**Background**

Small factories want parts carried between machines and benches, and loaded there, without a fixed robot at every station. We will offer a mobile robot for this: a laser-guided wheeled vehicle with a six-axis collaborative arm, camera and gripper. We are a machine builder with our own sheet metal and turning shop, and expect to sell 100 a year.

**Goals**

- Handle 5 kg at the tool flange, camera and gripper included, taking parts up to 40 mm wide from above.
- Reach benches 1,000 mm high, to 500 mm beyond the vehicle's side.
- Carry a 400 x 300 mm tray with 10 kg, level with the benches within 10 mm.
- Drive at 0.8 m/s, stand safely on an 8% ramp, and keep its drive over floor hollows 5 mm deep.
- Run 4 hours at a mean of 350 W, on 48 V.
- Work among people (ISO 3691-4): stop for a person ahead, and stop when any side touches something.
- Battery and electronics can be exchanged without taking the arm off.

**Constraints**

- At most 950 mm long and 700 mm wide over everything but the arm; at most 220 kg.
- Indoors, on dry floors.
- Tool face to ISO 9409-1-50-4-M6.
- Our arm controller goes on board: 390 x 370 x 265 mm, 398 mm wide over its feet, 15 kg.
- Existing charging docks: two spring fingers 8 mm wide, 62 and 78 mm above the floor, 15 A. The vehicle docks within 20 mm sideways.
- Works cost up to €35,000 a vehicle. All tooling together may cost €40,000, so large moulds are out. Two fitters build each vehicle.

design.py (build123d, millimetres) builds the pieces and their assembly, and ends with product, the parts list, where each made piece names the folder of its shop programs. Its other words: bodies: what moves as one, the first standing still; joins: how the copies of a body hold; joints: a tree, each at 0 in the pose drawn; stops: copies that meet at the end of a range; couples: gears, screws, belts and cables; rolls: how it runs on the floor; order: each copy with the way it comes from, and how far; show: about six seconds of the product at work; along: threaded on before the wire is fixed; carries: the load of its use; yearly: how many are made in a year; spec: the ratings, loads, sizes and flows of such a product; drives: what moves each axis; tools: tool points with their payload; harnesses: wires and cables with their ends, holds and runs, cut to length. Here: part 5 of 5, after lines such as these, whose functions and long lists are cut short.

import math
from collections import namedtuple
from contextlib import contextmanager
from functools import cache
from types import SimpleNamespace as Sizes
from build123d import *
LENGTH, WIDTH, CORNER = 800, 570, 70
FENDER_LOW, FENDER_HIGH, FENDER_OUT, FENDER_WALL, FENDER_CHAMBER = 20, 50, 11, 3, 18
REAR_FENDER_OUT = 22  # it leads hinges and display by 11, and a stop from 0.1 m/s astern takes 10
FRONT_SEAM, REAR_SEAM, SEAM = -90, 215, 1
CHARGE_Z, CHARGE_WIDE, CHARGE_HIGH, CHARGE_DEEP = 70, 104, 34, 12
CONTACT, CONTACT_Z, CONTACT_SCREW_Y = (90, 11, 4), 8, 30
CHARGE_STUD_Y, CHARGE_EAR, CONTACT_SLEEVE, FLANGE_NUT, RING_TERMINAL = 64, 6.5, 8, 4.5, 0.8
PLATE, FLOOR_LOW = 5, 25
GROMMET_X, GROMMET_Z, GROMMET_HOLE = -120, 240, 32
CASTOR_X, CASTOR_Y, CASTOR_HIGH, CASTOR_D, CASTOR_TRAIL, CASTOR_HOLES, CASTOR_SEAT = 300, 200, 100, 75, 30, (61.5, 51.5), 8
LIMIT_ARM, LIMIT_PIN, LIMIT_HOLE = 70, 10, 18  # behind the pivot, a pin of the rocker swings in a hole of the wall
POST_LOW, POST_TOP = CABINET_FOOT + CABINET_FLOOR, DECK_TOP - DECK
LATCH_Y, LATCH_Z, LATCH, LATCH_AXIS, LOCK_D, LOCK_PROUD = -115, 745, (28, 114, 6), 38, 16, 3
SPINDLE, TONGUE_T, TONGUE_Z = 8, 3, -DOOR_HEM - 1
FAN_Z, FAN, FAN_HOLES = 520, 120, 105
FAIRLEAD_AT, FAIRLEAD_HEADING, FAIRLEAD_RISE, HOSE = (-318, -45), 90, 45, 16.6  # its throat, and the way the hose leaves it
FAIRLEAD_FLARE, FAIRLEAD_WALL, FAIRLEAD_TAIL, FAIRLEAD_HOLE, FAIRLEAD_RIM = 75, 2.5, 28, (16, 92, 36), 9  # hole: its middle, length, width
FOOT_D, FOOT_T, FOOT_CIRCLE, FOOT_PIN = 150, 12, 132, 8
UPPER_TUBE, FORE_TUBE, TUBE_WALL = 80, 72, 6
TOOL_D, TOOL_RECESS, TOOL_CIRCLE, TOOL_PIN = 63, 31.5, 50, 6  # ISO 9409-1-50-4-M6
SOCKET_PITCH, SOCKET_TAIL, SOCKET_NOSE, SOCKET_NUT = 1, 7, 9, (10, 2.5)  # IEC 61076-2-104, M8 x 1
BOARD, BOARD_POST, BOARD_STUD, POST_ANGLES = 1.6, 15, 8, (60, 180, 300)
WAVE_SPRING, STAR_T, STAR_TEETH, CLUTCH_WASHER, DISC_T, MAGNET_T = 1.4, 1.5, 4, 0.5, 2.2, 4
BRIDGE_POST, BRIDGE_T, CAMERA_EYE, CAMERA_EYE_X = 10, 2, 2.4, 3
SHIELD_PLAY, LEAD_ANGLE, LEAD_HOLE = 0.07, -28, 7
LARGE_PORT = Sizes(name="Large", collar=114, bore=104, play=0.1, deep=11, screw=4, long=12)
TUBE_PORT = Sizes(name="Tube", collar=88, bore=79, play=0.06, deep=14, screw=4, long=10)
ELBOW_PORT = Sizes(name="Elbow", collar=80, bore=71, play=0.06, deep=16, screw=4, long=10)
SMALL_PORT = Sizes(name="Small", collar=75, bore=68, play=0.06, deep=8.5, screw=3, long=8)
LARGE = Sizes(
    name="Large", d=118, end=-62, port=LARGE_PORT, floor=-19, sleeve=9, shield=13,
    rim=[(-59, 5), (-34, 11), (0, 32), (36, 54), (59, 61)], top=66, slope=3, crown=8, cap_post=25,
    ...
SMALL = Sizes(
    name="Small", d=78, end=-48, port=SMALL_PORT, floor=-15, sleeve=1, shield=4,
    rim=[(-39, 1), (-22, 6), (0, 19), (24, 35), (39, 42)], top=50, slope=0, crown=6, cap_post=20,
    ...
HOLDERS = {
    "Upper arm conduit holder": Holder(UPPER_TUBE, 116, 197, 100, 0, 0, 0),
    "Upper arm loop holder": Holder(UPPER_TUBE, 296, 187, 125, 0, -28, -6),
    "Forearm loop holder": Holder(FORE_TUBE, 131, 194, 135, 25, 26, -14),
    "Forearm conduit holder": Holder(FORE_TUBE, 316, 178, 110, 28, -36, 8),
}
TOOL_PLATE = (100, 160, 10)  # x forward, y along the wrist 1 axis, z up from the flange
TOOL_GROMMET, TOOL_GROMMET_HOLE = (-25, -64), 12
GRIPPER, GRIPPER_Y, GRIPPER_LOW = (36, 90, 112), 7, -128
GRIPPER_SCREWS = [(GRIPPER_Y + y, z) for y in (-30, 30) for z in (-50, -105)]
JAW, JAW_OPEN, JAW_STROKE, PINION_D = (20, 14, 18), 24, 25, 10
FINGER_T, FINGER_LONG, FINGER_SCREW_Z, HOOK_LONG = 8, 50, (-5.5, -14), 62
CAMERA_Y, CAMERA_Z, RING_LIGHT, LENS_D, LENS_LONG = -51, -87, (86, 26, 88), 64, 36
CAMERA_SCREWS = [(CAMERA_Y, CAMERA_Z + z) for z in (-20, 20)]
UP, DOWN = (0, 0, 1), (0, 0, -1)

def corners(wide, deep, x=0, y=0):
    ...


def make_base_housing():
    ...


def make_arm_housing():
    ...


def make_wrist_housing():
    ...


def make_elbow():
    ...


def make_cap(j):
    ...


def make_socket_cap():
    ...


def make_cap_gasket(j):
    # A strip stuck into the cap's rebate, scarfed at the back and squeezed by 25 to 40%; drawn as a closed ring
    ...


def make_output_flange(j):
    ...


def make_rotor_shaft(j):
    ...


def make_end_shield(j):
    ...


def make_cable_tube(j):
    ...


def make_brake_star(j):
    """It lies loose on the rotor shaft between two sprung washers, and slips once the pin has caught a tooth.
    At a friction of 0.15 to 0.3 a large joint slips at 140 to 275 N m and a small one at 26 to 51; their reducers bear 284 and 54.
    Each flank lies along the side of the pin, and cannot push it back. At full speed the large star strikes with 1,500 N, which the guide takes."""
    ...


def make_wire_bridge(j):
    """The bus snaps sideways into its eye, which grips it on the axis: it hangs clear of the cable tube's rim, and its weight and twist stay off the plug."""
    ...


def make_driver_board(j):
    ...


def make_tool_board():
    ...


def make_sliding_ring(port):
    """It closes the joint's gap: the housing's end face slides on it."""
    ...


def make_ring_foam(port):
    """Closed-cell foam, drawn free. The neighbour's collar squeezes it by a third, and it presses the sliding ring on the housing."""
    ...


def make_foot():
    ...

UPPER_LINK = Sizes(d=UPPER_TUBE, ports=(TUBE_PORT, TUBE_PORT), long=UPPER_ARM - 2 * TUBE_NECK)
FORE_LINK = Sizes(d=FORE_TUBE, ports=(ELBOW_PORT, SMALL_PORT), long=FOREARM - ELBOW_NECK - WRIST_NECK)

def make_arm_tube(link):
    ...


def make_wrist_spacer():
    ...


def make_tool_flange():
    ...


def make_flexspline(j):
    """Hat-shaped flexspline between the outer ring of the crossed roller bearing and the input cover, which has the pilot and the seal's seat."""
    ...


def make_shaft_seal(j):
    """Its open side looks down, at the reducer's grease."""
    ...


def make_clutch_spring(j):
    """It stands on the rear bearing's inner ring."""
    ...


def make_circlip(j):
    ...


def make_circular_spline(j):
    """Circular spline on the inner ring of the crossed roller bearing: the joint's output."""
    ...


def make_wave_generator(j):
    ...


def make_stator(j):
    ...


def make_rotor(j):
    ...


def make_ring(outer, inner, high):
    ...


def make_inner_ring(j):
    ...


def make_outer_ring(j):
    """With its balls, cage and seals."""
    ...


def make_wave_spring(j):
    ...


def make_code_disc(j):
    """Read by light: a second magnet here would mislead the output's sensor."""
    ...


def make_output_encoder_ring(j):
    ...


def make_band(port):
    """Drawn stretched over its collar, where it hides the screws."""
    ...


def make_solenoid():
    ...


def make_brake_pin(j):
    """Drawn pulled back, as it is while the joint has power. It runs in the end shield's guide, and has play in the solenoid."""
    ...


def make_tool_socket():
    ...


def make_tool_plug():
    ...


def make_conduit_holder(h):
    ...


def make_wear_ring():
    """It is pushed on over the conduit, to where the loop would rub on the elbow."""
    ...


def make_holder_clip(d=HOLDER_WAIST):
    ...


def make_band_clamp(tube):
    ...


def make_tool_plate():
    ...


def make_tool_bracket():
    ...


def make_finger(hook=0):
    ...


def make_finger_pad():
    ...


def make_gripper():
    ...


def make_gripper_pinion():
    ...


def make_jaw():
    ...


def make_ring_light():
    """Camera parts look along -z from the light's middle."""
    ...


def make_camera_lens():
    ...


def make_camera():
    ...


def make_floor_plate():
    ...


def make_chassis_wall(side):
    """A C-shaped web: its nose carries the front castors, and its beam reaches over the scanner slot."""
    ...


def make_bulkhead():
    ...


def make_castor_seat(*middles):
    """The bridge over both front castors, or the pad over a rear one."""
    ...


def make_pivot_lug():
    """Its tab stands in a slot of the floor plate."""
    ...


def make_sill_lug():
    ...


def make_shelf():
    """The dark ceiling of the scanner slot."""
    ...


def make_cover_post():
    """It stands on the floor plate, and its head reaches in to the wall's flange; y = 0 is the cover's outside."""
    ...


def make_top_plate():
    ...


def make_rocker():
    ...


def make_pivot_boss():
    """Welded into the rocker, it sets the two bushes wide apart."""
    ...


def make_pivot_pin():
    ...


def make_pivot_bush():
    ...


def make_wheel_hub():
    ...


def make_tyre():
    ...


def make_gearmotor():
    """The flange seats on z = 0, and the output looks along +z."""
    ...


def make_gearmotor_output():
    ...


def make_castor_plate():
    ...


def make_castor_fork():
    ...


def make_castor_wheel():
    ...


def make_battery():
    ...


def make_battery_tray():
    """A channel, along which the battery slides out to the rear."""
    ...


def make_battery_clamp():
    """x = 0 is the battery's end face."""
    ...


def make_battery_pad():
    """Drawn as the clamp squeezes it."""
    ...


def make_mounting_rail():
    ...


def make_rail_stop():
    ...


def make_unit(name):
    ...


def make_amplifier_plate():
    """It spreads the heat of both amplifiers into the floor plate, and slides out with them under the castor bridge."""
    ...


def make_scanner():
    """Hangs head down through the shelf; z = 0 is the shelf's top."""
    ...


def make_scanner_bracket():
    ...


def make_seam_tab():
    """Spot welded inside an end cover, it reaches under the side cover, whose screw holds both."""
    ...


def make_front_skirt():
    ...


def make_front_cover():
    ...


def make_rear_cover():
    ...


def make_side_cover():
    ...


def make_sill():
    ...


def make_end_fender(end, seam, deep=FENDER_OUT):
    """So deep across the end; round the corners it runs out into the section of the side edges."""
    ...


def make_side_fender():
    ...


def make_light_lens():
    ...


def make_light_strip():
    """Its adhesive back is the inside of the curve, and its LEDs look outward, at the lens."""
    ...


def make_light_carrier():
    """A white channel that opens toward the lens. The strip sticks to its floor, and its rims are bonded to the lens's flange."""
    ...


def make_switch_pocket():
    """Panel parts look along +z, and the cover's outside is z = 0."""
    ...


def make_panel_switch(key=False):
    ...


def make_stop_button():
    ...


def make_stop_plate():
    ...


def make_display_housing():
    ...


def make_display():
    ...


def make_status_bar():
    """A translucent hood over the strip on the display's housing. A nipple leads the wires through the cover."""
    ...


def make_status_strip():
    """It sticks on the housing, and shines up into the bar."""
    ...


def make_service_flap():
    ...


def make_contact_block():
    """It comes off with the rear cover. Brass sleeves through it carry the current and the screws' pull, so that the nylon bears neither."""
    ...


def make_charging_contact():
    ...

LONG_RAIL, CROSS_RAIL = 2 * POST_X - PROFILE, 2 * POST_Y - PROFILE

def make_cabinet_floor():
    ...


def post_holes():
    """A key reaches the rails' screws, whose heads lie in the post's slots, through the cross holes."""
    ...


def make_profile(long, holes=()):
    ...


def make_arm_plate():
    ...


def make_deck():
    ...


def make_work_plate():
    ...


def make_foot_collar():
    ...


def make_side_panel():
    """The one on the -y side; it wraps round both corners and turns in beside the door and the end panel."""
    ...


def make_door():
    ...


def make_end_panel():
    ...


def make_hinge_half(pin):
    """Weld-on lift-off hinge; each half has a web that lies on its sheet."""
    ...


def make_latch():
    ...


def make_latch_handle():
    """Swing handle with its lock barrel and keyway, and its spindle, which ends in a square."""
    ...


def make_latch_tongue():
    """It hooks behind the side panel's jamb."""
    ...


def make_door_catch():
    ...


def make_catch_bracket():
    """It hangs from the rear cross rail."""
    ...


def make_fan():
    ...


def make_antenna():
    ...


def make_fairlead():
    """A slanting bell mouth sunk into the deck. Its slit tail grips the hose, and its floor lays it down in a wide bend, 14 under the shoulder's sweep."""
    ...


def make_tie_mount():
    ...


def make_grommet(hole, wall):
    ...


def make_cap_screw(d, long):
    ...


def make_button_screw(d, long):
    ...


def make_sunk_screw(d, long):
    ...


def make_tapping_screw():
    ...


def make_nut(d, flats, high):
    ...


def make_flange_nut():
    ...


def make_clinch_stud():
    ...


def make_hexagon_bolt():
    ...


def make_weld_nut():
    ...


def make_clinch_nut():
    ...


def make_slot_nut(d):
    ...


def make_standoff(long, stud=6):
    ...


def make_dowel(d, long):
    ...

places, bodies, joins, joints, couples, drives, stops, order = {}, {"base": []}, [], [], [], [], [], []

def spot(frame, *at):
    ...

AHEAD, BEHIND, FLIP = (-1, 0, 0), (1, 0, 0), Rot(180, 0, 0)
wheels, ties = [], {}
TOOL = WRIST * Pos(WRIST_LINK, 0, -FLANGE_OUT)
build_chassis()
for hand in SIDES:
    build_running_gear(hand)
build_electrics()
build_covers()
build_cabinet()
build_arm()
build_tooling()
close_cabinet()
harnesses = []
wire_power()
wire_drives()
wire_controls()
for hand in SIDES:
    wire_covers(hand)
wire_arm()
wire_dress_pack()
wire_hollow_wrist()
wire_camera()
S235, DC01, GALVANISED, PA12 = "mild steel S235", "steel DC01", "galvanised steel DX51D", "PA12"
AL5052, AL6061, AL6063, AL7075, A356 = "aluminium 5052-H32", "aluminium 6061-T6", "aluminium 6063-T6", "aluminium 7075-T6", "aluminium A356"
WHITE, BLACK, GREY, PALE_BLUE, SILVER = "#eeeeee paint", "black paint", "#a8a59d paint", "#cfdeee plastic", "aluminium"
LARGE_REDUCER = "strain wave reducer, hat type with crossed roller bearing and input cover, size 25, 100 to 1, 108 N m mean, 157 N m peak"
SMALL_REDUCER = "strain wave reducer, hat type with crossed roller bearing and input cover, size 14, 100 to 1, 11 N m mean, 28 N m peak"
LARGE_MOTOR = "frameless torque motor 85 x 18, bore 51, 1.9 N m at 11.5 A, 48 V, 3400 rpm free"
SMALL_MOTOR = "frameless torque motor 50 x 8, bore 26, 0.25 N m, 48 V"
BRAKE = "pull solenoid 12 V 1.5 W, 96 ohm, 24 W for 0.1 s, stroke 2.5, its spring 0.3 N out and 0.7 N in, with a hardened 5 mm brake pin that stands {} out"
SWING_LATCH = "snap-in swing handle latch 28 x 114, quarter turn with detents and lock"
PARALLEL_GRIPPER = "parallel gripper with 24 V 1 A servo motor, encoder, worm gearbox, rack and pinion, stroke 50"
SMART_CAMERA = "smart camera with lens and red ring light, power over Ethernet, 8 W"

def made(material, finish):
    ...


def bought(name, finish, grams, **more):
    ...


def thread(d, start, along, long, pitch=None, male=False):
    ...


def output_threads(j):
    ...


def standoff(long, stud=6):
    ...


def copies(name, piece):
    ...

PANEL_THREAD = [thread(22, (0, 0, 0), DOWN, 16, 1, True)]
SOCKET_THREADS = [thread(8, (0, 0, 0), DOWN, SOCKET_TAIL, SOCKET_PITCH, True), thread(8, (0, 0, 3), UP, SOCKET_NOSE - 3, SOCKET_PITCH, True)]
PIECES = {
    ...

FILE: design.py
    "Hinge socket half": bought("weld-on lift-off hinge 10 x 50", "steel", 15, material=S235),
    "Door latch": bought(SWING_LATCH, "#55575a plastic", 70),
    "Latch handle": bought(SWING_LATCH, "#6a6c70 paint", 50, threads=[thread(6, (0, LATCH_AXIS, TONGUE_Z - TONGUE_T + 0.3), UP, 11.7)]),
    "Latch tongue": made(GALVANISED, "zinc steel"),
    "Catch bracket": made(GALVANISED, "zinc steel"),
    "Door catch": bought("magnetic door catch 48 x 14, 40 N", "black plastic", 15),
    "Cabinet fan": bought("filter fan 120 x 25, 24 V 3 W, with finger guard and M4 inserts", "black plastic", 160, threads=[thread(4, (x, y, 0), UP, 12) for x, y in corners(FAN_HOLES, FAN_HOLES)]),
    "Antenna": bought("panel antenna 54 x 10 for 2.4 and 5 GHz, stud M22, with coax lead", "white plastic", 45, threads=PANEL_THREAD),
    "Arm foot": made(AL6061, SILVER),
    "Base housing": made(A356, GREY),
    "Arm housing": made(A356, GREY),
    "Wrist housing": made(A356, GREY),
    "Elbow": made(A356, GREY),
    "Upper arm tube": made(AL6061, SILVER),
    "Forearm tube": made(AL6061, SILVER),
    "Wrist spacer": made(AL6061, GREY),
    "Tool flange": made(AL6061, SILVER),
    "Large output flange": made(AL7075, SILVER),
    "Large rotor shaft": made("alloy steel 42CrMo4", "steel"),
    "Large end shield": made(AL6061, SILVER),
    "Large cable tube": made(AL6061, SILVER),
    "Large brake star": made("stainless steel 420", "stainless steel"),
    "Large driver board": made("FR4", "green plastic"),
    "Large sliding ring": made("acetal (POM)", "black plastic"),
    "Large ring foam": made("foam", "grey rubber"),
    "Large wire bridge": made("acetal (POM)", "white plastic"),
    "Large cap": made("PC-ABS", PALE_BLUE),
    "Large cap gasket": bought("self-adhesive EPDM foam sealing strip 2 x 2, 390 long", "grey rubber", 1, material="foam"),
    "Large flexspline": bought(LARGE_REDUCER, "steel", 780),
    "Large circular spline": bought(LARGE_REDUCER, "steel", 480, threads=output_threads(LARGE)),
    "Large wave generator": bought(LARGE_REDUCER, "steel", 180),
    "Large motor stator": bought(LARGE_MOTOR, "copper", 420, material="laminated silicon steel"),
    "Large motor rotor": bought(LARGE_MOTOR, "nickel", 155, material="steel ring with neodymium magnets"),
    "Large bearing inner ring": bought("thin section bearing 30 x 42 x 7, radial, 2.9 kN", "steel", 10, material="bearing steel"),
    "Large bearing outer ring": bought("thin section bearing 30 x 42 x 7, radial, 2.9 kN", "steel", 16, material="bearing steel"),
    "Large wave spring": bought("wave spring washer for a 42 bore, 40 N", "steel", 1, material="spring steel"),
    "Large shaft seal": bought("rotary shaft seal 35 x 45 x 4, single lip without spring, NBR", "black rubber", 4, material="rubber NBR"),
    "Large clutch spring": bought("nested wave spring washer 30.3 x 33.8, stainless, 5.2 high when free, 280 N at 3.5", "steel", 2.5, material="spring steel"),
    "Large clutch washer": bought("hardened friction washer 30 x 38 x 0.5", "steel", 1.7, material="spring steel"),
    "Large clutch circlip": bought("external circlip DIN 471, 30 x 1.5", "blackened steel", 3.3, material="spring steel", flexible=True),
    "Large lead bush": bought("insulating sleeve 7 x 6 x 7", "white plastic", 0.1, material="PA6"),
    "Large code disc": bought("reflective encoder disc on a hub, 42 x 28 x 2.2, 212 lines an inch", "aluminium", 5),
    "Large output encoder ring": bought("absolute encoder magnet ring 28 x 22 x 4, diametral", "nickel", 7),
    "Small output flange": made(AL7075, SILVER),
    "Small rotor shaft": made("alloy steel 42CrMo4", "steel"),
    "Small end shield": made(AL6061, SILVER),
    "Small cable tube": made(AL6061, SILVER),
    "Small brake star": made("stainless steel 420", "stainless steel"),
    "Small driver board": made("FR4", "green plastic"),
    "Small sliding ring": made("acetal (POM)", "black plastic"),
    "Small ring foam": made("foam", "grey rubber"),
    "Small wire bridge": made("acetal (POM)", "white plastic"),
    "Small cap": made("PC-ABS", PALE_BLUE),
    "Socket cap": made("PC-ABS", PALE_BLUE),
    "Small cap gasket": bought("self-adhesive EPDM foam sealing strip 2 x 2, 255 long", "grey rubber", 1, material="foam"),
    "Small flexspline": bought(SMALL_REDUCER, "steel", 250),
    "Small circular spline": bought(SMALL_REDUCER, "steel", 130, threads=output_threads(SMALL)),
    "Small wave generator": bought(SMALL_REDUCER, "steel", 40),
    "Small motor stator": bought(SMALL_MOTOR, "copper", 83, material="laminated silicon steel"),
    "Small motor rotor": bought(SMALL_MOTOR, "nickel", 33, material="steel ring with neodymium magnets"),
    "Small bearing inner ring": {"bought": "BEARING 6803"},
    "Small bearing outer ring": {"bought": "BEARING 6803"},
    "Small wave spring": bought("wave spring washer for a 26 bore, 40 N", "steel", 1, material="spring steel"),
    "Small shaft seal": bought("rotary shaft seal 20 x 28 x 4, single lip without spring, NBR", "black rubber", 2, material="rubber NBR"),
    "Small clutch spring": bought("nested wave spring washer 17.3 x 19.9, stainless, 4.5 high when free, 90 N at 3.5", "steel", 0.6, material="spring steel"),
    "Small clutch washer": bought("hardened friction washer 17 x 22 x 0.5", "steel", 0.6, material="spring steel"),
    "Small clutch circlip": bought("external circlip DIN 471, 17 x 1", "blackened steel", 0.8, material="spring steel", flexible=True),
    "Small lead bush": bought("insulating sleeve 7 x 6 x 5", "white plastic", 0.1, material="PA6"),
    "Small code disc": bought("reflective encoder disc on a hub, 30 x 15 x 2.2, 212 lines an inch", "aluminium", 3),
    "Small output encoder ring": bought("absolute encoder magnet ring 18 x 12 x 4, diametral", "nickel", 4),
    "Large port band": bought("flat rubber band 110 x 10 x 1", "#c9c7c2 rubber", 4, material="rubber NBR"),
    "Tube port band": bought("flat rubber band 85 x 13 x 1", "#c9c7c2 rubber", 4, material="rubber NBR"),
    "Elbow port band": bought("flat rubber band 77 x 15 x 1", "#c9c7c2 rubber", 4, material="rubber NBR"),
    "Small port band": bought("flat rubber band 72 x 8 x 1", "#c9c7c2 rubber", 4, material="rubber NBR"),
    "Large brake solenoid": bought(BRAKE.format(13), "zinc steel", 10),
    "Large brake pin": bought(BRAKE.format(13), "steel", 3.6),
    "Small brake solenoid": bought(BRAKE.format(8), "zinc steel", 10),
    "Small brake pin": bought(BRAKE.format(8), "steel", 2.9),
    "Tool board": made("FR4", "green plastic"),
    "Tool socket": bought("M8 panel socket, 8 pins, with leads", "nickel", 8, threads=SOCKET_THREADS),
    "Camera line socket": bought("M8 panel socket with solder cups: 4 pins D-coded for data, 3 pins for the light", "nickel", 5, threads=SOCKET_THREADS[:1]),
    "Panel nut M8": bought("panel nut M8 x 1, 10 across flats", "nickel", 0.8, threads=[thread(8, (0, 0, 0), UP, SOCKET_NUT[1], SOCKET_PITCH)]),
    "Tool plug": bought("M8 cable plug, 8 pins", "#c9b8ab plastic", 10, threads=[thread(8, (0, 0, 3.5), UP, 5.5, SOCKET_PITCH)]),
    "Upper arm conduit holder": made(PA12, "black plastic"),
    "Upper arm loop holder": made(PA12, "black plastic"),
    "Upper arm band clamp": bought("worm drive hose clip DIN 3017, 80 to 100, band 12 x 0.7", "stainless steel", 30, flexible=True),
    "Forearm loop holder": made(PA12, "black plastic"),
    "Forearm conduit holder": made(PA12, "black plastic"),
    "Forearm band clamp": bought("worm drive hose clip DIN 3017, 60 to 80, band 12 x 0.7", "stainless steel", 30, flexible=True),
    "Holder band clamp": bought("worm drive hose clip DIN 3017, 25 to 40, band 12 x 0.7", "stainless steel", 12, flexible=True),
    "Wear ring": bought("rubber wear ring 46 x 18, ribbed inside for corrugated conduit of 24.4", "black rubber", 22, material="rubber"),
    "Tool grommet": bought("rubber grommet for a 12 hole in 10 mm plate", "light grey rubber", 1, material="rubber"),
    "Tool plate": made(AL6061, SILVER),
    "Tool bracket": made(AL5052, SILVER),
    "Finger": made(AL6061, "black anodised aluminium"),
    "Hook finger": made(AL6061, "black anodised aluminium"),
    "Gripper": bought(PARALLEL_GRIPPER, SILVER, 680, threads=[thread(4, (GRIPPER[0] / 2, y, z), AHEAD, 10) for y, z in GRIPPER_SCREWS]),
    "Finger pad": bought("self-adhesive NBR gripping pad 25 x 8 x 1", "black rubber", 0.3, material="rubber NBR"),
    "Gripper jaw": bought(PARALLEL_GRIPPER, "blackened steel", 40, threads=[thread(4, (JAW[0] / 2, 0, z), AHEAD, JAW[0]) for z in FINGER_SCREW_Z]),
    "Gripper pinion": bought(PARALLEL_GRIPPER, "steel", 6),
    "Ring light": bought(SMART_CAMERA, "#1d2b29 plastic", 130, threads=[thread(4, (-RING_LIGHT[0] / 2, z - CAMERA_Z, 0), BEHIND, 9) for _, z in CAMERA_SCREWS]),
    "Camera lens": bought(SMART_CAMERA, "#c4242b paint", 110),
    "Camera": bought(SMART_CAMERA, "#26262b paint", 220),
    "Slot nut M6": bought("T-slot nut for profile, slot 8, M6, with ball", "zinc steel", 13, threads=[thread(6, (0, 0, 1.2), DOWN, 7.6)]),
    "Slot nut M8": bought("T-slot nut for profile, slot 8, M8, with ball", "zinc steel", 13, threads=[thread(8, (0, 0, 1.2), DOWN, 7.6)]),
    "Weld nut M8": bought("hexagon weld nut DIN 929 M8", BLACK, 5, material=S235, threads=[thread(8, (0, 0, -0.9), UP, 6.5)]),
    "Nut M6": {"bought": "ISO4032 M6"},
    "Clinch nut M4": {"bought": "CLINCH M4"},
    "Clinch stud M4x12": {"bought": "STUD M4x12"},
    "Lock nut M4": {"bought": "ISO10511 M4"},
    "Tapping screw": {"bought": "TAPPING 2.9x9.5"},
    "Foot pin": {"bought": "ISO2338 8x20"},
    "Tool pin": {"bought": "ISO2338 6x12"},
    "Button screw M4x6": {"bought": "ISO7380 M4x6"},
    "Button screw M4x8": {"bought": "ISO7380 M4x8"},
    "Button screw M4x10": {"bought": "ISO7380 M4x10"},
    "Button screw M5x8, thread lock": {"bought": "ISO7380 M5x8"},
    "Button screw M5x10, thread lock": {"bought": "ISO7380 M5x10"},
    "Button screw M6x10, thread lock": {"bought": "ISO7380 M6x10"},
    "Button screw M6x12, thread lock": {"bought": "ISO7380 M6x12"},
    "Button screw M6x14, thread lock": {"bought": "ISO7380 M6x14"},
    "Button screw M6x20, thread lock": {"bought": "ISO7380 M6x20"},
    "Button screw M8x10, thread lock": {"bought": "ISO7380 M8x10"},
    "Button screw M8x16": {"bought": "ISO7380 M8x16"},
    "Button screw M8x25": {"bought": "ISO7380 M8x25"},
    "Cap screw M2x4, thread lock": {"bought": "ISO4762 M2x4"},
    "Cap screw M3x5": {"bought": "ISO4762 M3x5"},
    "Cap screw M3x8": {"bought": "ISO4762 M3x8"},
    "Cap screw M3x12, thread lock": {"bought": "ISO4762 M3x12"},
    "Cap screw M3x20, thread lock": {"bought": "ISO4762 M3x20"},
    "Cap screw M4x16, thread lock": {"bought": "ISO4762 M4x16"},
    "Cap screw M4x30, thread lock": {"bought": "ISO4762 M4x30"},
    "Cap screw M6x20, thread lock": {"bought": "ISO4762 M6x20"},
    "Cap screw M8x30": {"bought": "ISO4762 M8x30"},
    "Hexagon bolt M8x30, thread lock": {"bought": "ISO4017 M8x30"},
    "Countersunk screw M3x8, thread lock": {"bought": "ISO10642 M3x8"},
    "Countersunk screw M4x10, thread lock": {"bought": "ISO10642 M4x10"},
    "Countersunk screw M4x12": {"bought": "ISO10642 M4x12"},
    "Countersunk screw M4x12, thread lock": {"bought": "ISO10642 M4x12"},
    "Countersunk screw M4x25": {"bought": "ISO10642 M4x25"},
    "Countersunk screw M6x16, thread lock": {"bought": "ISO10642 M6x16"},
    "Countersunk screw M8x20, thread lock": {"bought": "ISO10642 M8x20"},
    "Cover screw M4x6": {"bought": "ISO7380 M4x6", "finish": "stainless steel"},
    "Cover screw M4x8": {"bought": "ISO7380 M4x8", "finish": "stainless steel"},
    "Deck screw M8x12": {"bought": "ISO7380 M8x12", "finish": "stainless steel"},
    "Panel screw M6x12": {"bought": "ISO7380 M6x12", "finish": "blackened steel"},
    "Standoff M3x5": standoff(5),
    "Standoff M3x10": standoff(BRIDGE_POST),
    "Standoff M3x15": standoff(BOARD_POST, BOARD_STUD),
    "Standoff M3x20": standoff(20),
    "Standoff M3x25": standoff(25),
    "Small bridge standoff": standoff(SMALL.cap_post - BRIDGE_POST - BRIDGE_T),
    "Large bridge standoff": standoff(LARGE.cap_post - BRIDGE_POST - BRIDGE_T),
}

if __name__ == "__main__":
    assembly = Compound(children=[
        *copies("Floor plate", make_floor_plate()),  # Floor plate
        *copies("Left wall", make_chassis_wall(-1)),  # Left wall
        *copies("Right wall", make_chassis_wall(1)),  # Right wall
        *copies("Bulkhead", make_bulkhead()),  # Bulkhead
        *copies("Castor bridge", make_castor_seat(-CASTOR_Y, CASTOR_Y)),  # Castor bridge
        *copies("Shelf", make_shelf()),  # Shelf
        *copies("Pivot lug", make_pivot_lug()),  # Pivot lug
        *copies("Sill lug", make_sill_lug()),  # Sill lug
        *copies("Cover post", make_cover_post()),  # Cover post
        *copies("Rocker", make_rocker()),  # Rocker
        *copies("Pivot boss", make_pivot_boss()),  # Pivot boss
        *copies("Castor pad", make_castor_seat(0)),  # Castor pad
        *copies("Pivot pin", make_pivot_pin()),  # Pivot pin
        *copies("Wheel hub", make_wheel_hub()),  # Wheel hub
        *copies("Pivot bush", make_pivot_bush()),  # Pivot bush
        *copies("Rocker stop pin", make_dowel(LIMIT_PIN, 24)),  # Rocker stop pin
        *copies("Tyre", make_tyre()),  # Tyre
        *copies("Wheel gearmotor", make_gearmotor()),  # Wheel gearmotor
        *copies("Wheel gearmotor output", make_gearmotor_output()),  # Wheel gearmotor output
        *copies("Castor plate", make_castor_plate()),  # Castor plate
        *copies("Castor fork", make_castor_fork()),  # Castor fork
        *copies("Castor wheel", make_castor_wheel()),  # Castor wheel
        *copies("Wall grommet", make_grommet(GROMMET_HOLE, PLATE)),  # Wall grommet
        *copies("Tie mount", make_tie_mount()),  # Tie mount
        *copies("Battery", make_battery()),  # Battery
        *copies("Battery tray", make_battery_tray()),  # Battery tray
        *copies("Battery clamp", make_battery_clamp()),  # Battery clamp
        *copies("Battery pad", make_battery_pad()),  # Battery pad
        *copies("Rail end stop", make_rail_stop()),  # Rail end stop
        *copies("Mounting rail", make_mounting_rail()),  # Mounting rail
        *copies("Amplifier", make_unit("Amplifier")),  # Amplifier
        *copies("Amplifier plate", make_amplifier_plate()),  # Amplifier plate
        *copies("Computer", make_unit("Computer")),  # Computer
        *copies("Safety controller", make_unit("Safety controller")),  # Safety controller
        *copies("Fuse block", make_unit("Fuse block")),  # Fuse block
        *copies("Contactor", make_unit("Contactor")),  # Contactor
        *copies("Converter", make_unit("Converter")),  # Converter
        *copies("Branch fuse block", make_unit("Branch fuse block")),  # Branch fuse block
        *copies("Arm controller", make_unit("Arm controller")),  # Arm controller
        *copies("Radio", make_unit("Radio")),  # Radio
        *copies("Laser scanner", make_scanner()),  # Laser scanner
        *copies("Scanner bracket", make_scanner_bracket()),  # Scanner bracket
        *copies("Scanner sill", make_sill()),  # Scanner sill
        *copies("Contact block", make_contact_block()),  # Contact block
        *copies("Charging contact", make_charging_contact()),  # Charging contact
        *copies("Contact sleeve", make_ring(CONTACT_SLEEVE, 4.3, CHARGE_DEEP - CONTACT[2])),  # Contact sleeve
        *copies("Brass flange nut M4", make_flange_nut()),  # Brass flange nut M4
        *copies("Front skirt", make_front_skirt()),  # Front skirt
        *copies("Front cover", make_front_cover()),  # Front cover
        *copies("Rear cover", make_rear_cover()),  # Rear cover
        *copies("Side cover", make_side_cover()),  # Side cover
        *copies("Seam tab", make_seam_tab()),  # Seam tab
        *copies("Service flap", make_service_flap()),  # Service flap
        *copies("Side panel", make_side_panel()),  # Side panel
        *copies("Door", make_door()),  # Door
        *copies("End panel", make_end_panel()),  # End panel
        *copies("Light lens", make_light_lens()),  # Light lens
        *copies("Light strip", make_light_strip()),  # Light strip
        *copies("Light carrier", make_light_carrier()),  # Light carrier
        *copies("Status strip", make_status_strip()),  # Status strip
        *copies("Switch pocket", make_switch_pocket()),  # Switch pocket
        *copies("Display housing", make_display_housing()),  # Display housing
        *copies("Status bar", make_status_bar()),  # Status bar
        *copies("Touch display", make_display()),  # Touch display
        *copies("Key switch", make_panel_switch(key=True)),  # Key switch
        *copies("Start button", make_panel_switch()),  # Start button
        *copies("Emergency stop button", make_stop_button()),  # Emergency stop button
        *copies("Stop legend plate", make_stop_plate()),  # Stop legend plate
        *copies("Panel nut M22", make_nut(22, 25, 4)),  # Panel nut M22
        *copies("Front fender", make_end_fender(-1, FRONT_SEAM)),  # Front fender
        *copies("Rear fender", make_end_fender(1, REAR_SEAM, REAR_FENDER_OUT)),  # Rear fender
        *copies("Side fender", make_side_fender()),  # Side fender
        *copies("Top plate", make_top_plate()),  # Top plate
        *copies("Cabinet floor", make_cabinet_floor()),  # Cabinet floor
        *copies("Frame post", make_profile(POST_TOP - POST_LOW, post_holes())),  # Frame post
        *copies("Long rail", make_profile(LONG_RAIL)),  # Long rail
        *copies("Cross rail", make_profile(CROSS_RAIL)),  # Cross rail
        *copies("Arm plate", make_arm_plate()),  # Arm plate
        *copies("Deck", make_deck()),  # Deck
        *copies("Work plate", make_work_plate()),  # Work plate
        *copies("Foot collar", make_foot_collar()),  # Foot collar
        *copies("Deck fairlead", make_fairlead()),  # Deck fairlead
        *copies("Fairlead band clamp", make_holder_clip(HOSE + 2 * FAIRLEAD_WALL)),  # Fairlead band clamp
        *copies("Hinge pin half", make_hinge_half(pin=True)),  # Hinge pin half
        *copies("Hinge socket half", make_hinge_half(pin=False)),  # Hinge socket half
        *copies("Door latch", make_latch()),  # Door latch
        *copies("Latch handle", make_latch_handle()),  # Latch handle
        *copies("Latch tongue", make_latch_tongue()),  # Latch tongue
        *copies("Catch bracket", make_catch_bracket()),  # Catch bracket
        *copies("Door catch", make_door_catch()),  # Door catch
        *copies("Cabinet fan", make_fan()),  # Cabinet fan
        *copies("Antenna", make_antenna()),  # Antenna
        *copies("Arm foot", make_foot()),  # Arm foot
        *copies("Base housing", make_base_housing()),  # Base housing
        *copies("Arm housing", make_arm_housing()),  # Arm housing
        *copies("Wrist housing", make_wrist_housing()),  # Wrist housing
        *copies("Elbow", make_elbow()),  # Elbow
        *copies("Upper arm tube", make_arm_tube(UPPER_LINK)),  # Upper arm tube
        *copies("Forearm tube", make_arm_tube(FORE_LINK)),  # Forearm tube
        *copies("Wrist spacer", make_wrist_spacer()),  # Wrist spacer
        *copies("Tool flange", make_tool_flange()),  # Tool flange
        *copies("Large output flange", make_output_flange(LARGE)),  # Large output flange
        *copies("Large rotor shaft", make_rotor_shaft(LARGE)),  # Large rotor shaft
        *copies("Large end shield", make_end_shield(LARGE)),  # Large end shield
        *copies("Large cable tube", make_cable_tube(LARGE)),  # Large cable tube
        *copies("Large brake star", make_brake_star(LARGE)),  # Large brake star
        *copies("Large driver board", make_driver_board(LARGE)),  # Large driver board
        *copies("Large sliding ring", make_sliding_ring(LARGE_PORT)),  # Large sliding ring
        *copies("Large ring foam", make_ring_foam(LARGE_PORT)),  # Large ring foam
        *copies("Large wire bridge", make_wire_bridge(LARGE)),  # Large wire bridge
        *copies("Large cap", make_cap(LARGE)),  # Large cap
        *copies("Large cap gasket", make_cap_gasket(LARGE)),  # Large cap gasket
        *copies("Large flexspline", make_flexspline(LARGE)),  # Large flexspline
        *copies("Large circular spline", make_circular_spline(LARGE)),  # Large circular spline
        *copies("Large wave generator", make_wave_generator(LARGE)),  # Large wave generator
        *copies("Large motor stator", make_stator(LARGE)),  # Large motor stator
        *copies("Large motor rotor", make_rotor(LARGE)),  # Large motor rotor
        *copies("Large bearing inner ring", make_inner_ring(LARGE)),  # Large bearing inner ring
        *copies("Large bearing outer ring", make_outer_ring(LARGE)),  # Large bearing outer ring
        *copies("Large wave spring", make_wave_spring(LARGE)),  # Large wave spring
        *copies("Large shaft seal", make_shaft_seal(LARGE)),  # Large shaft seal
        *copies("Large clutch spring", make_clutch_spring(LARGE)),  # Large clutch spring
        *copies("Large clutch washer", make_ring(LARGE.clutch_d, LARGE.bearing[0] + 0.1, CLUTCH_WASHER)),  # Large clutch washer
        *copies("Large clutch circlip", make_circlip(LARGE)),  # Large clutch circlip
        *copies("Large lead bush", make_ring(LEAD_HOLE, LEAD_HOLE - 1, LARGE.bearing[2])),  # Large lead bush
        *copies("Large code disc", make_code_disc(LARGE)),  # Large code disc
        *copies("Large output encoder ring", make_output_encoder_ring(LARGE)),  # Large output encoder ring
        *copies("Small output flange", make_output_flange(SMALL)),  # Small output flange
        *copies("Small rotor shaft", make_rotor_shaft(SMALL)),  # Small rotor shaft
        *copies("Small end shield", make_end_shield(SMALL)),  # Small end shield
        *copies("Small cable tube", make_cable_tube(SMALL)),  # Small cable tube
        *copies("Small brake star", make_brake_star(SMALL)),  # Small brake star
        *copies("Small driver board", make_driver_board(SMALL)),  # Small driver board
        *copies("Small sliding ring", make_sliding_ring(SMALL_PORT)),  # Small sliding ring
        *copies("Small ring foam", make_ring_foam(SMALL_PORT)),  # Small ring foam
        *copies("Small wire bridge", make_wire_bridge(SMALL)),  # Small wire bridge
        *copies("Small cap", make_cap(SMALL)),  # Small cap
        *copies("Socket cap", make_socket_cap()),  # Socket cap
        *copies("Small cap gasket", make_cap_gasket(SMALL)),  # Small cap gasket
        *copies("Small flexspline", make_flexspline(SMALL)),  # Small flexspline
        *copies("Small circular spline", make_circular_spline(SMALL)),  # Small circular spline
        *copies("Small wave generator", make_wave_generator(SMALL)),  # Small wave generator
        *copies("Small motor stator", make_stator(SMALL)),  # Small motor stator
        *copies("Small motor rotor", make_rotor(SMALL)),  # Small motor rotor
        *copies("Small bearing inner ring", make_inner_ring(SMALL)),  # Small bearing inner ring
        *copies("Small bearing outer ring", make_outer_ring(SMALL)),  # Small bearing outer ring
        *copies("Small wave spring", make_wave_spring(SMALL)),  # Small wave spring
        *copies("Small shaft seal", make_shaft_seal(SMALL)),  # Small shaft seal
        *copies("Small clutch spring", make_clutch_spring(SMALL)),  # Small clutch spring
        *copies("Small clutch washer", make_ring(SMALL.clutch_d, SMALL.bearing[0] + 0.1, CLUTCH_WASHER)),  # Small clutch washer
        *copies("Small clutch circlip", make_circlip(SMALL)),  # Small clutch circlip
        *copies("Small lead bush", make_ring(LEAD_HOLE, LEAD_HOLE - 1, SMALL.bearing[2])),  # Small lead bush
        *copies("Small code disc", make_code_disc(SMALL)),  # Small code disc
        *copies("Small output encoder ring", make_output_encoder_ring(SMALL)),  # Small output encoder ring
        *copies("Large port band", make_band(LARGE_PORT)),  # Large port band
        *copies("Tube port band", make_band(TUBE_PORT)),  # Tube port band
        *copies("Elbow port band", make_band(ELBOW_PORT)),  # Elbow port band
        *copies("Small port band", make_band(SMALL_PORT)),  # Small port band
        *copies("Large brake solenoid", make_solenoid()),  # Large brake solenoid
        *copies("Large brake pin", make_brake_pin(LARGE)),  # Large brake pin
        *copies("Small brake solenoid", make_solenoid()),  # Small brake solenoid
        *copies("Small brake pin", make_brake_pin(SMALL)),  # Small brake pin
        *copies("Tool board", make_tool_board()),  # Tool board
        *copies("Tool socket", make_tool_socket()),  # Tool socket
        *copies("Camera line socket", make_tool_socket()),  # Camera line socket
        *copies("Panel nut M8", make_nut(8, *SOCKET_NUT)),  # Panel nut M8
        *copies("Tool plug", make_tool_plug()),  # Tool plug
        *copies("Upper arm conduit holder", make_conduit_holder(HOLDERS["Upper arm conduit holder"])),  # Upper arm conduit holder
        *copies("Upper arm loop holder", make_conduit_holder(HOLDERS["Upper arm loop holder"])),  # Upper arm loop holder
        *copies("Upper arm band clamp", make_band_clamp(UPPER_TUBE)),  # Upper arm band clamp
        *copies("Forearm loop holder", make_conduit_holder(HOLDERS["Forearm loop holder"])),  # Forearm loop holder
        *copies("Forearm conduit holder", make_conduit_holder(HOLDERS["Forearm conduit holder"])),  # Forearm conduit holder
        *copies("Forearm band clamp", make_band_clamp(FORE_TUBE)),  # Forearm band clamp
        *copies("Holder band clamp", make_holder_clip()),  # Holder band clamp
        *copies("Wear ring", make_wear_ring()),  # Wear ring
        *copies("Tool grommet", make_grommet(TOOL_GROMMET_HOLE, TOOL_PLATE[2])),  # Tool grommet
        *copies("Tool plate", make_tool_plate()),  # Tool plate
        *copies("Tool bracket", make_tool_bracket()),  # Tool bracket
        *copies("Finger", make_finger()),  # Finger
        *copies("Hook finger", make_finger(HOOK_LONG)),  # Hook finger
        *copies("Gripper", make_gripper()),  # Gripper
        *copies("Finger pad", make_finger_pad()),  # Finger pad

        *copies("Gripper jaw", make_jaw()),  # Gripper jaw
        *copies("Gripper pinion", make_gripper_pinion()),  # Gripper pinion
        *copies("Ring light", make_ring_light()),  # Ring light
        *copies("Camera lens", make_camera_lens()),  # Camera lens
        *copies("Camera", make_camera()),  # Camera
        *copies("Slot nut M6", make_slot_nut(6)),  # Slot nut M6
        *copies("Slot nut M8", make_slot_nut(8)),  # Slot nut M8
        *copies("Weld nut M8", make_weld_nut()),  # Weld nut M8
        *copies("Nut M6", make_nut(6, 10, 5.2)),  # Nut M6
        *copies("Clinch nut M4", make_clinch_nut()),  # Clinch nut M4
        *copies("Clinch stud M4x12", make_clinch_stud()),  # Clinch stud M4x12
        *copies("Lock nut M4", make_nut(4, 7, 5)),  # Lock nut M4
        *copies("Tapping screw", make_tapping_screw()),  # Tapping screw
        *copies("Foot pin", make_dowel(FOOT_PIN, 20)),  # Foot pin
        *copies("Tool pin", make_dowel(TOOL_PIN, 12)),  # Tool pin
        *copies("Button screw M4x6", make_button_screw(4, 6)),  # Button screw M4x6
        *copies("Button screw M4x8", make_button_screw(4, 8)),  # Button screw M4x8
        *copies("Button screw M4x10", make_button_screw(4, 10)),  # Button screw M4x10
        *copies("Button screw M5x8, thread lock", make_button_screw(5, 8)),  # Button screw M5x8, thread lock
        *copies("Button screw M5x10, thread lock", make_button_screw(5, 10)),  # Button screw M5x10, thread lock
        *copies("Button screw M6x10, thread lock", make_button_screw(6, 10)),  # Button screw M6x10, thread lock
        *copies("Button screw M6x12, thread lock", make_button_screw(6, 12)),  # Button screw M6x12, thread lock
        *copies("Button screw M6x14, thread lock", make_button_screw(6, 14)),  # Button screw M6x14, thread lock
        *copies("Button screw M6x20, thread lock", make_button_screw(6, 20)),  # Button screw M6x20, thread lock
        *copies("Button screw M8x10, thread lock", make_button_screw(8, 10)),  # Button screw M8x10, thread lock
        *copies("Button screw M8x16", make_button_screw(8, 16)),  # Button screw M8x16
        *copies("Button screw M8x25", make_button_screw(8, 25)),  # Button screw M8x25
        *copies("Cap screw M2x4, thread lock", make_cap_screw(2, 4)),  # Cap screw M2x4, thread lock
        *copies("Cap screw M3x5", make_cap_screw(3, 5)),  # Cap screw M3x5
        *copies("Cap screw M3x8", make_cap_screw(3, 8)),  # Cap screw M3x8
        *copies("Cap screw M3x12, thread lock", make_cap_screw(3, 12)),  # Cap screw M3x12, thread lock
        *copies("Cap screw M3x20, thread lock", make_cap_screw(3, 20)),  # Cap screw M3x20, thread lock
        *copies("Cap screw M4x16, thread lock", make_cap_screw(4, 16)),  # Cap screw M4x16, thread lock
        *copies("Cap screw M4x30, thread lock", make_cap_screw(4, 30)),  # Cap screw M4x30, thread lock
        *copies("Cap screw M6x20, thread lock", make_cap_screw(6, 20)),  # Cap screw M6x20, thread lock
        *copies("Cap screw M8x30", make_cap_screw(8, 30)),  # Cap screw M8x30
        *copies("Hexagon bolt M8x30, thread lock", make_hexagon_bolt()),  # Hexagon bolt M8x30, thread lock
        *copies("Countersunk screw M3x8, thread lock", make_sunk_screw(3, 8)),  # Countersunk screw M3x8, thread lock
        *copies("Countersunk screw M4x10, thread lock", make_sunk_screw(4, 10)),  # Countersunk screw M4x10, thread lock
        *copies("Countersunk screw M4x12", make_sunk_screw(4, 12)),  # Countersunk screw M4x12
        *copies("Countersunk screw M4x12, thread lock", make_sunk_screw(4, 12)),  # Countersunk screw M4x12, thread lock
        *copies("Countersunk screw M4x25", make_sunk_screw(4, 25)),  # Countersunk screw M4x25
        *copies("Countersunk screw M6x16, thread lock", make_sunk_screw(6, 16)),  # Countersunk screw M6x16, thread lock
        *copies("Countersunk screw M8x20, thread lock", make_sunk_screw(8, 20)),  # Countersunk screw M8x20, thread lock
        *copies("Cover screw M4x6", make_button_screw(4, 6)),  # Cover screw M4x6
        *copies("Cover screw M4x8", make_button_screw(4, 8)),  # Cover screw M4x8
        *copies("Deck screw M8x12", make_button_screw(8, 12)),  # Deck screw M8x12
        *copies("Panel screw M6x12", make_button_screw(6, 12)),  # Panel screw M6x12
        *copies("Standoff M3x5", make_standoff(5)),  # Standoff M3x5
        *copies("Standoff M3x10", make_standoff(BRIDGE_POST)),  # Standoff M3x10
        *copies("Standoff M3x15", make_standoff(BOARD_POST, BOARD_STUD)),  # Standoff M3x15
        *copies("Standoff M3x20", make_standoff(20)),  # Standoff M3x20
        *copies("Standoff M3x25", make_standoff(25)),  # Standoff M3x25
        *copies("Small bridge standoff", make_standoff(SMALL.cap_post - BRIDGE_POST - BRIDGE_T)),  # Small bridge standoff
        *copies("Large bridge standoff", make_standoff(LARGE.cap_post - BRIDGE_POST - BRIDGE_T)),  # Large bridge standoff
    ])

product = {
    "name": "Mobile manipulator robot: laser-guided wheeled base with a six-axis collaborative arm",
    "yearly": 100,
    "pieces": {name: piece if "bought" in piece else {"folder": name.lower().replace(" ", "_"), **piece} for name, piece in PIECES.items()},
    "bodies": bodies, "joins": joins, "joints": joints, "stops": stops, "couples": couples, "drives": drives, "order": order, "harnesses": harnesses,
    "tools": [{"on": "Tool flange-1", "at": spot(TOOL), "payload_kg": 5}],
    "rolls": {"along": AHEAD, "wheels": wheels},
    "carries": [{"on": ["Work plate-1"], "newtons": 100}],
    "spec": {"size": [LENGTH + FENDER_OUT + REAR_FENDER_OUT, None, None], "grams": 190000, "volts": 48, "watts": 350, "run_hours": 4},
    "show": [
        {"move": {"roll": 400}, "seconds": 1.6},
        {"move": {"J1 base": -65, "J2 shoulder": 40, "J3 elbow": -40, "J4 wrist 1": -35, "J5 wrist 2": 40, "J6 wrist 3": 90, "gripper": 90}, "seconds": 1},
        {"move": {"J2 shoulder": 52, "J3 elbow": -30, "J4 wrist 1": -22, "J5 wrist 2": 0}, "seconds": 0.5},
        {"move": {"gripper": -170}, "seconds": 0.8},
        {"move": {"J2 shoulder": 10, "J3 elbow": -25, "J4 wrist 1": 15}, "seconds": 0.7},
        {"move": {"J1 base": 5, "J2 shoulder": 2, "J3 elbow": 2, "J4 wrist 1": -4, "J6 wrist 3": 0}, "seconds": 0.9},
        {"move": {"gripper": 0}, "seconds": 0.5},
    ],
}
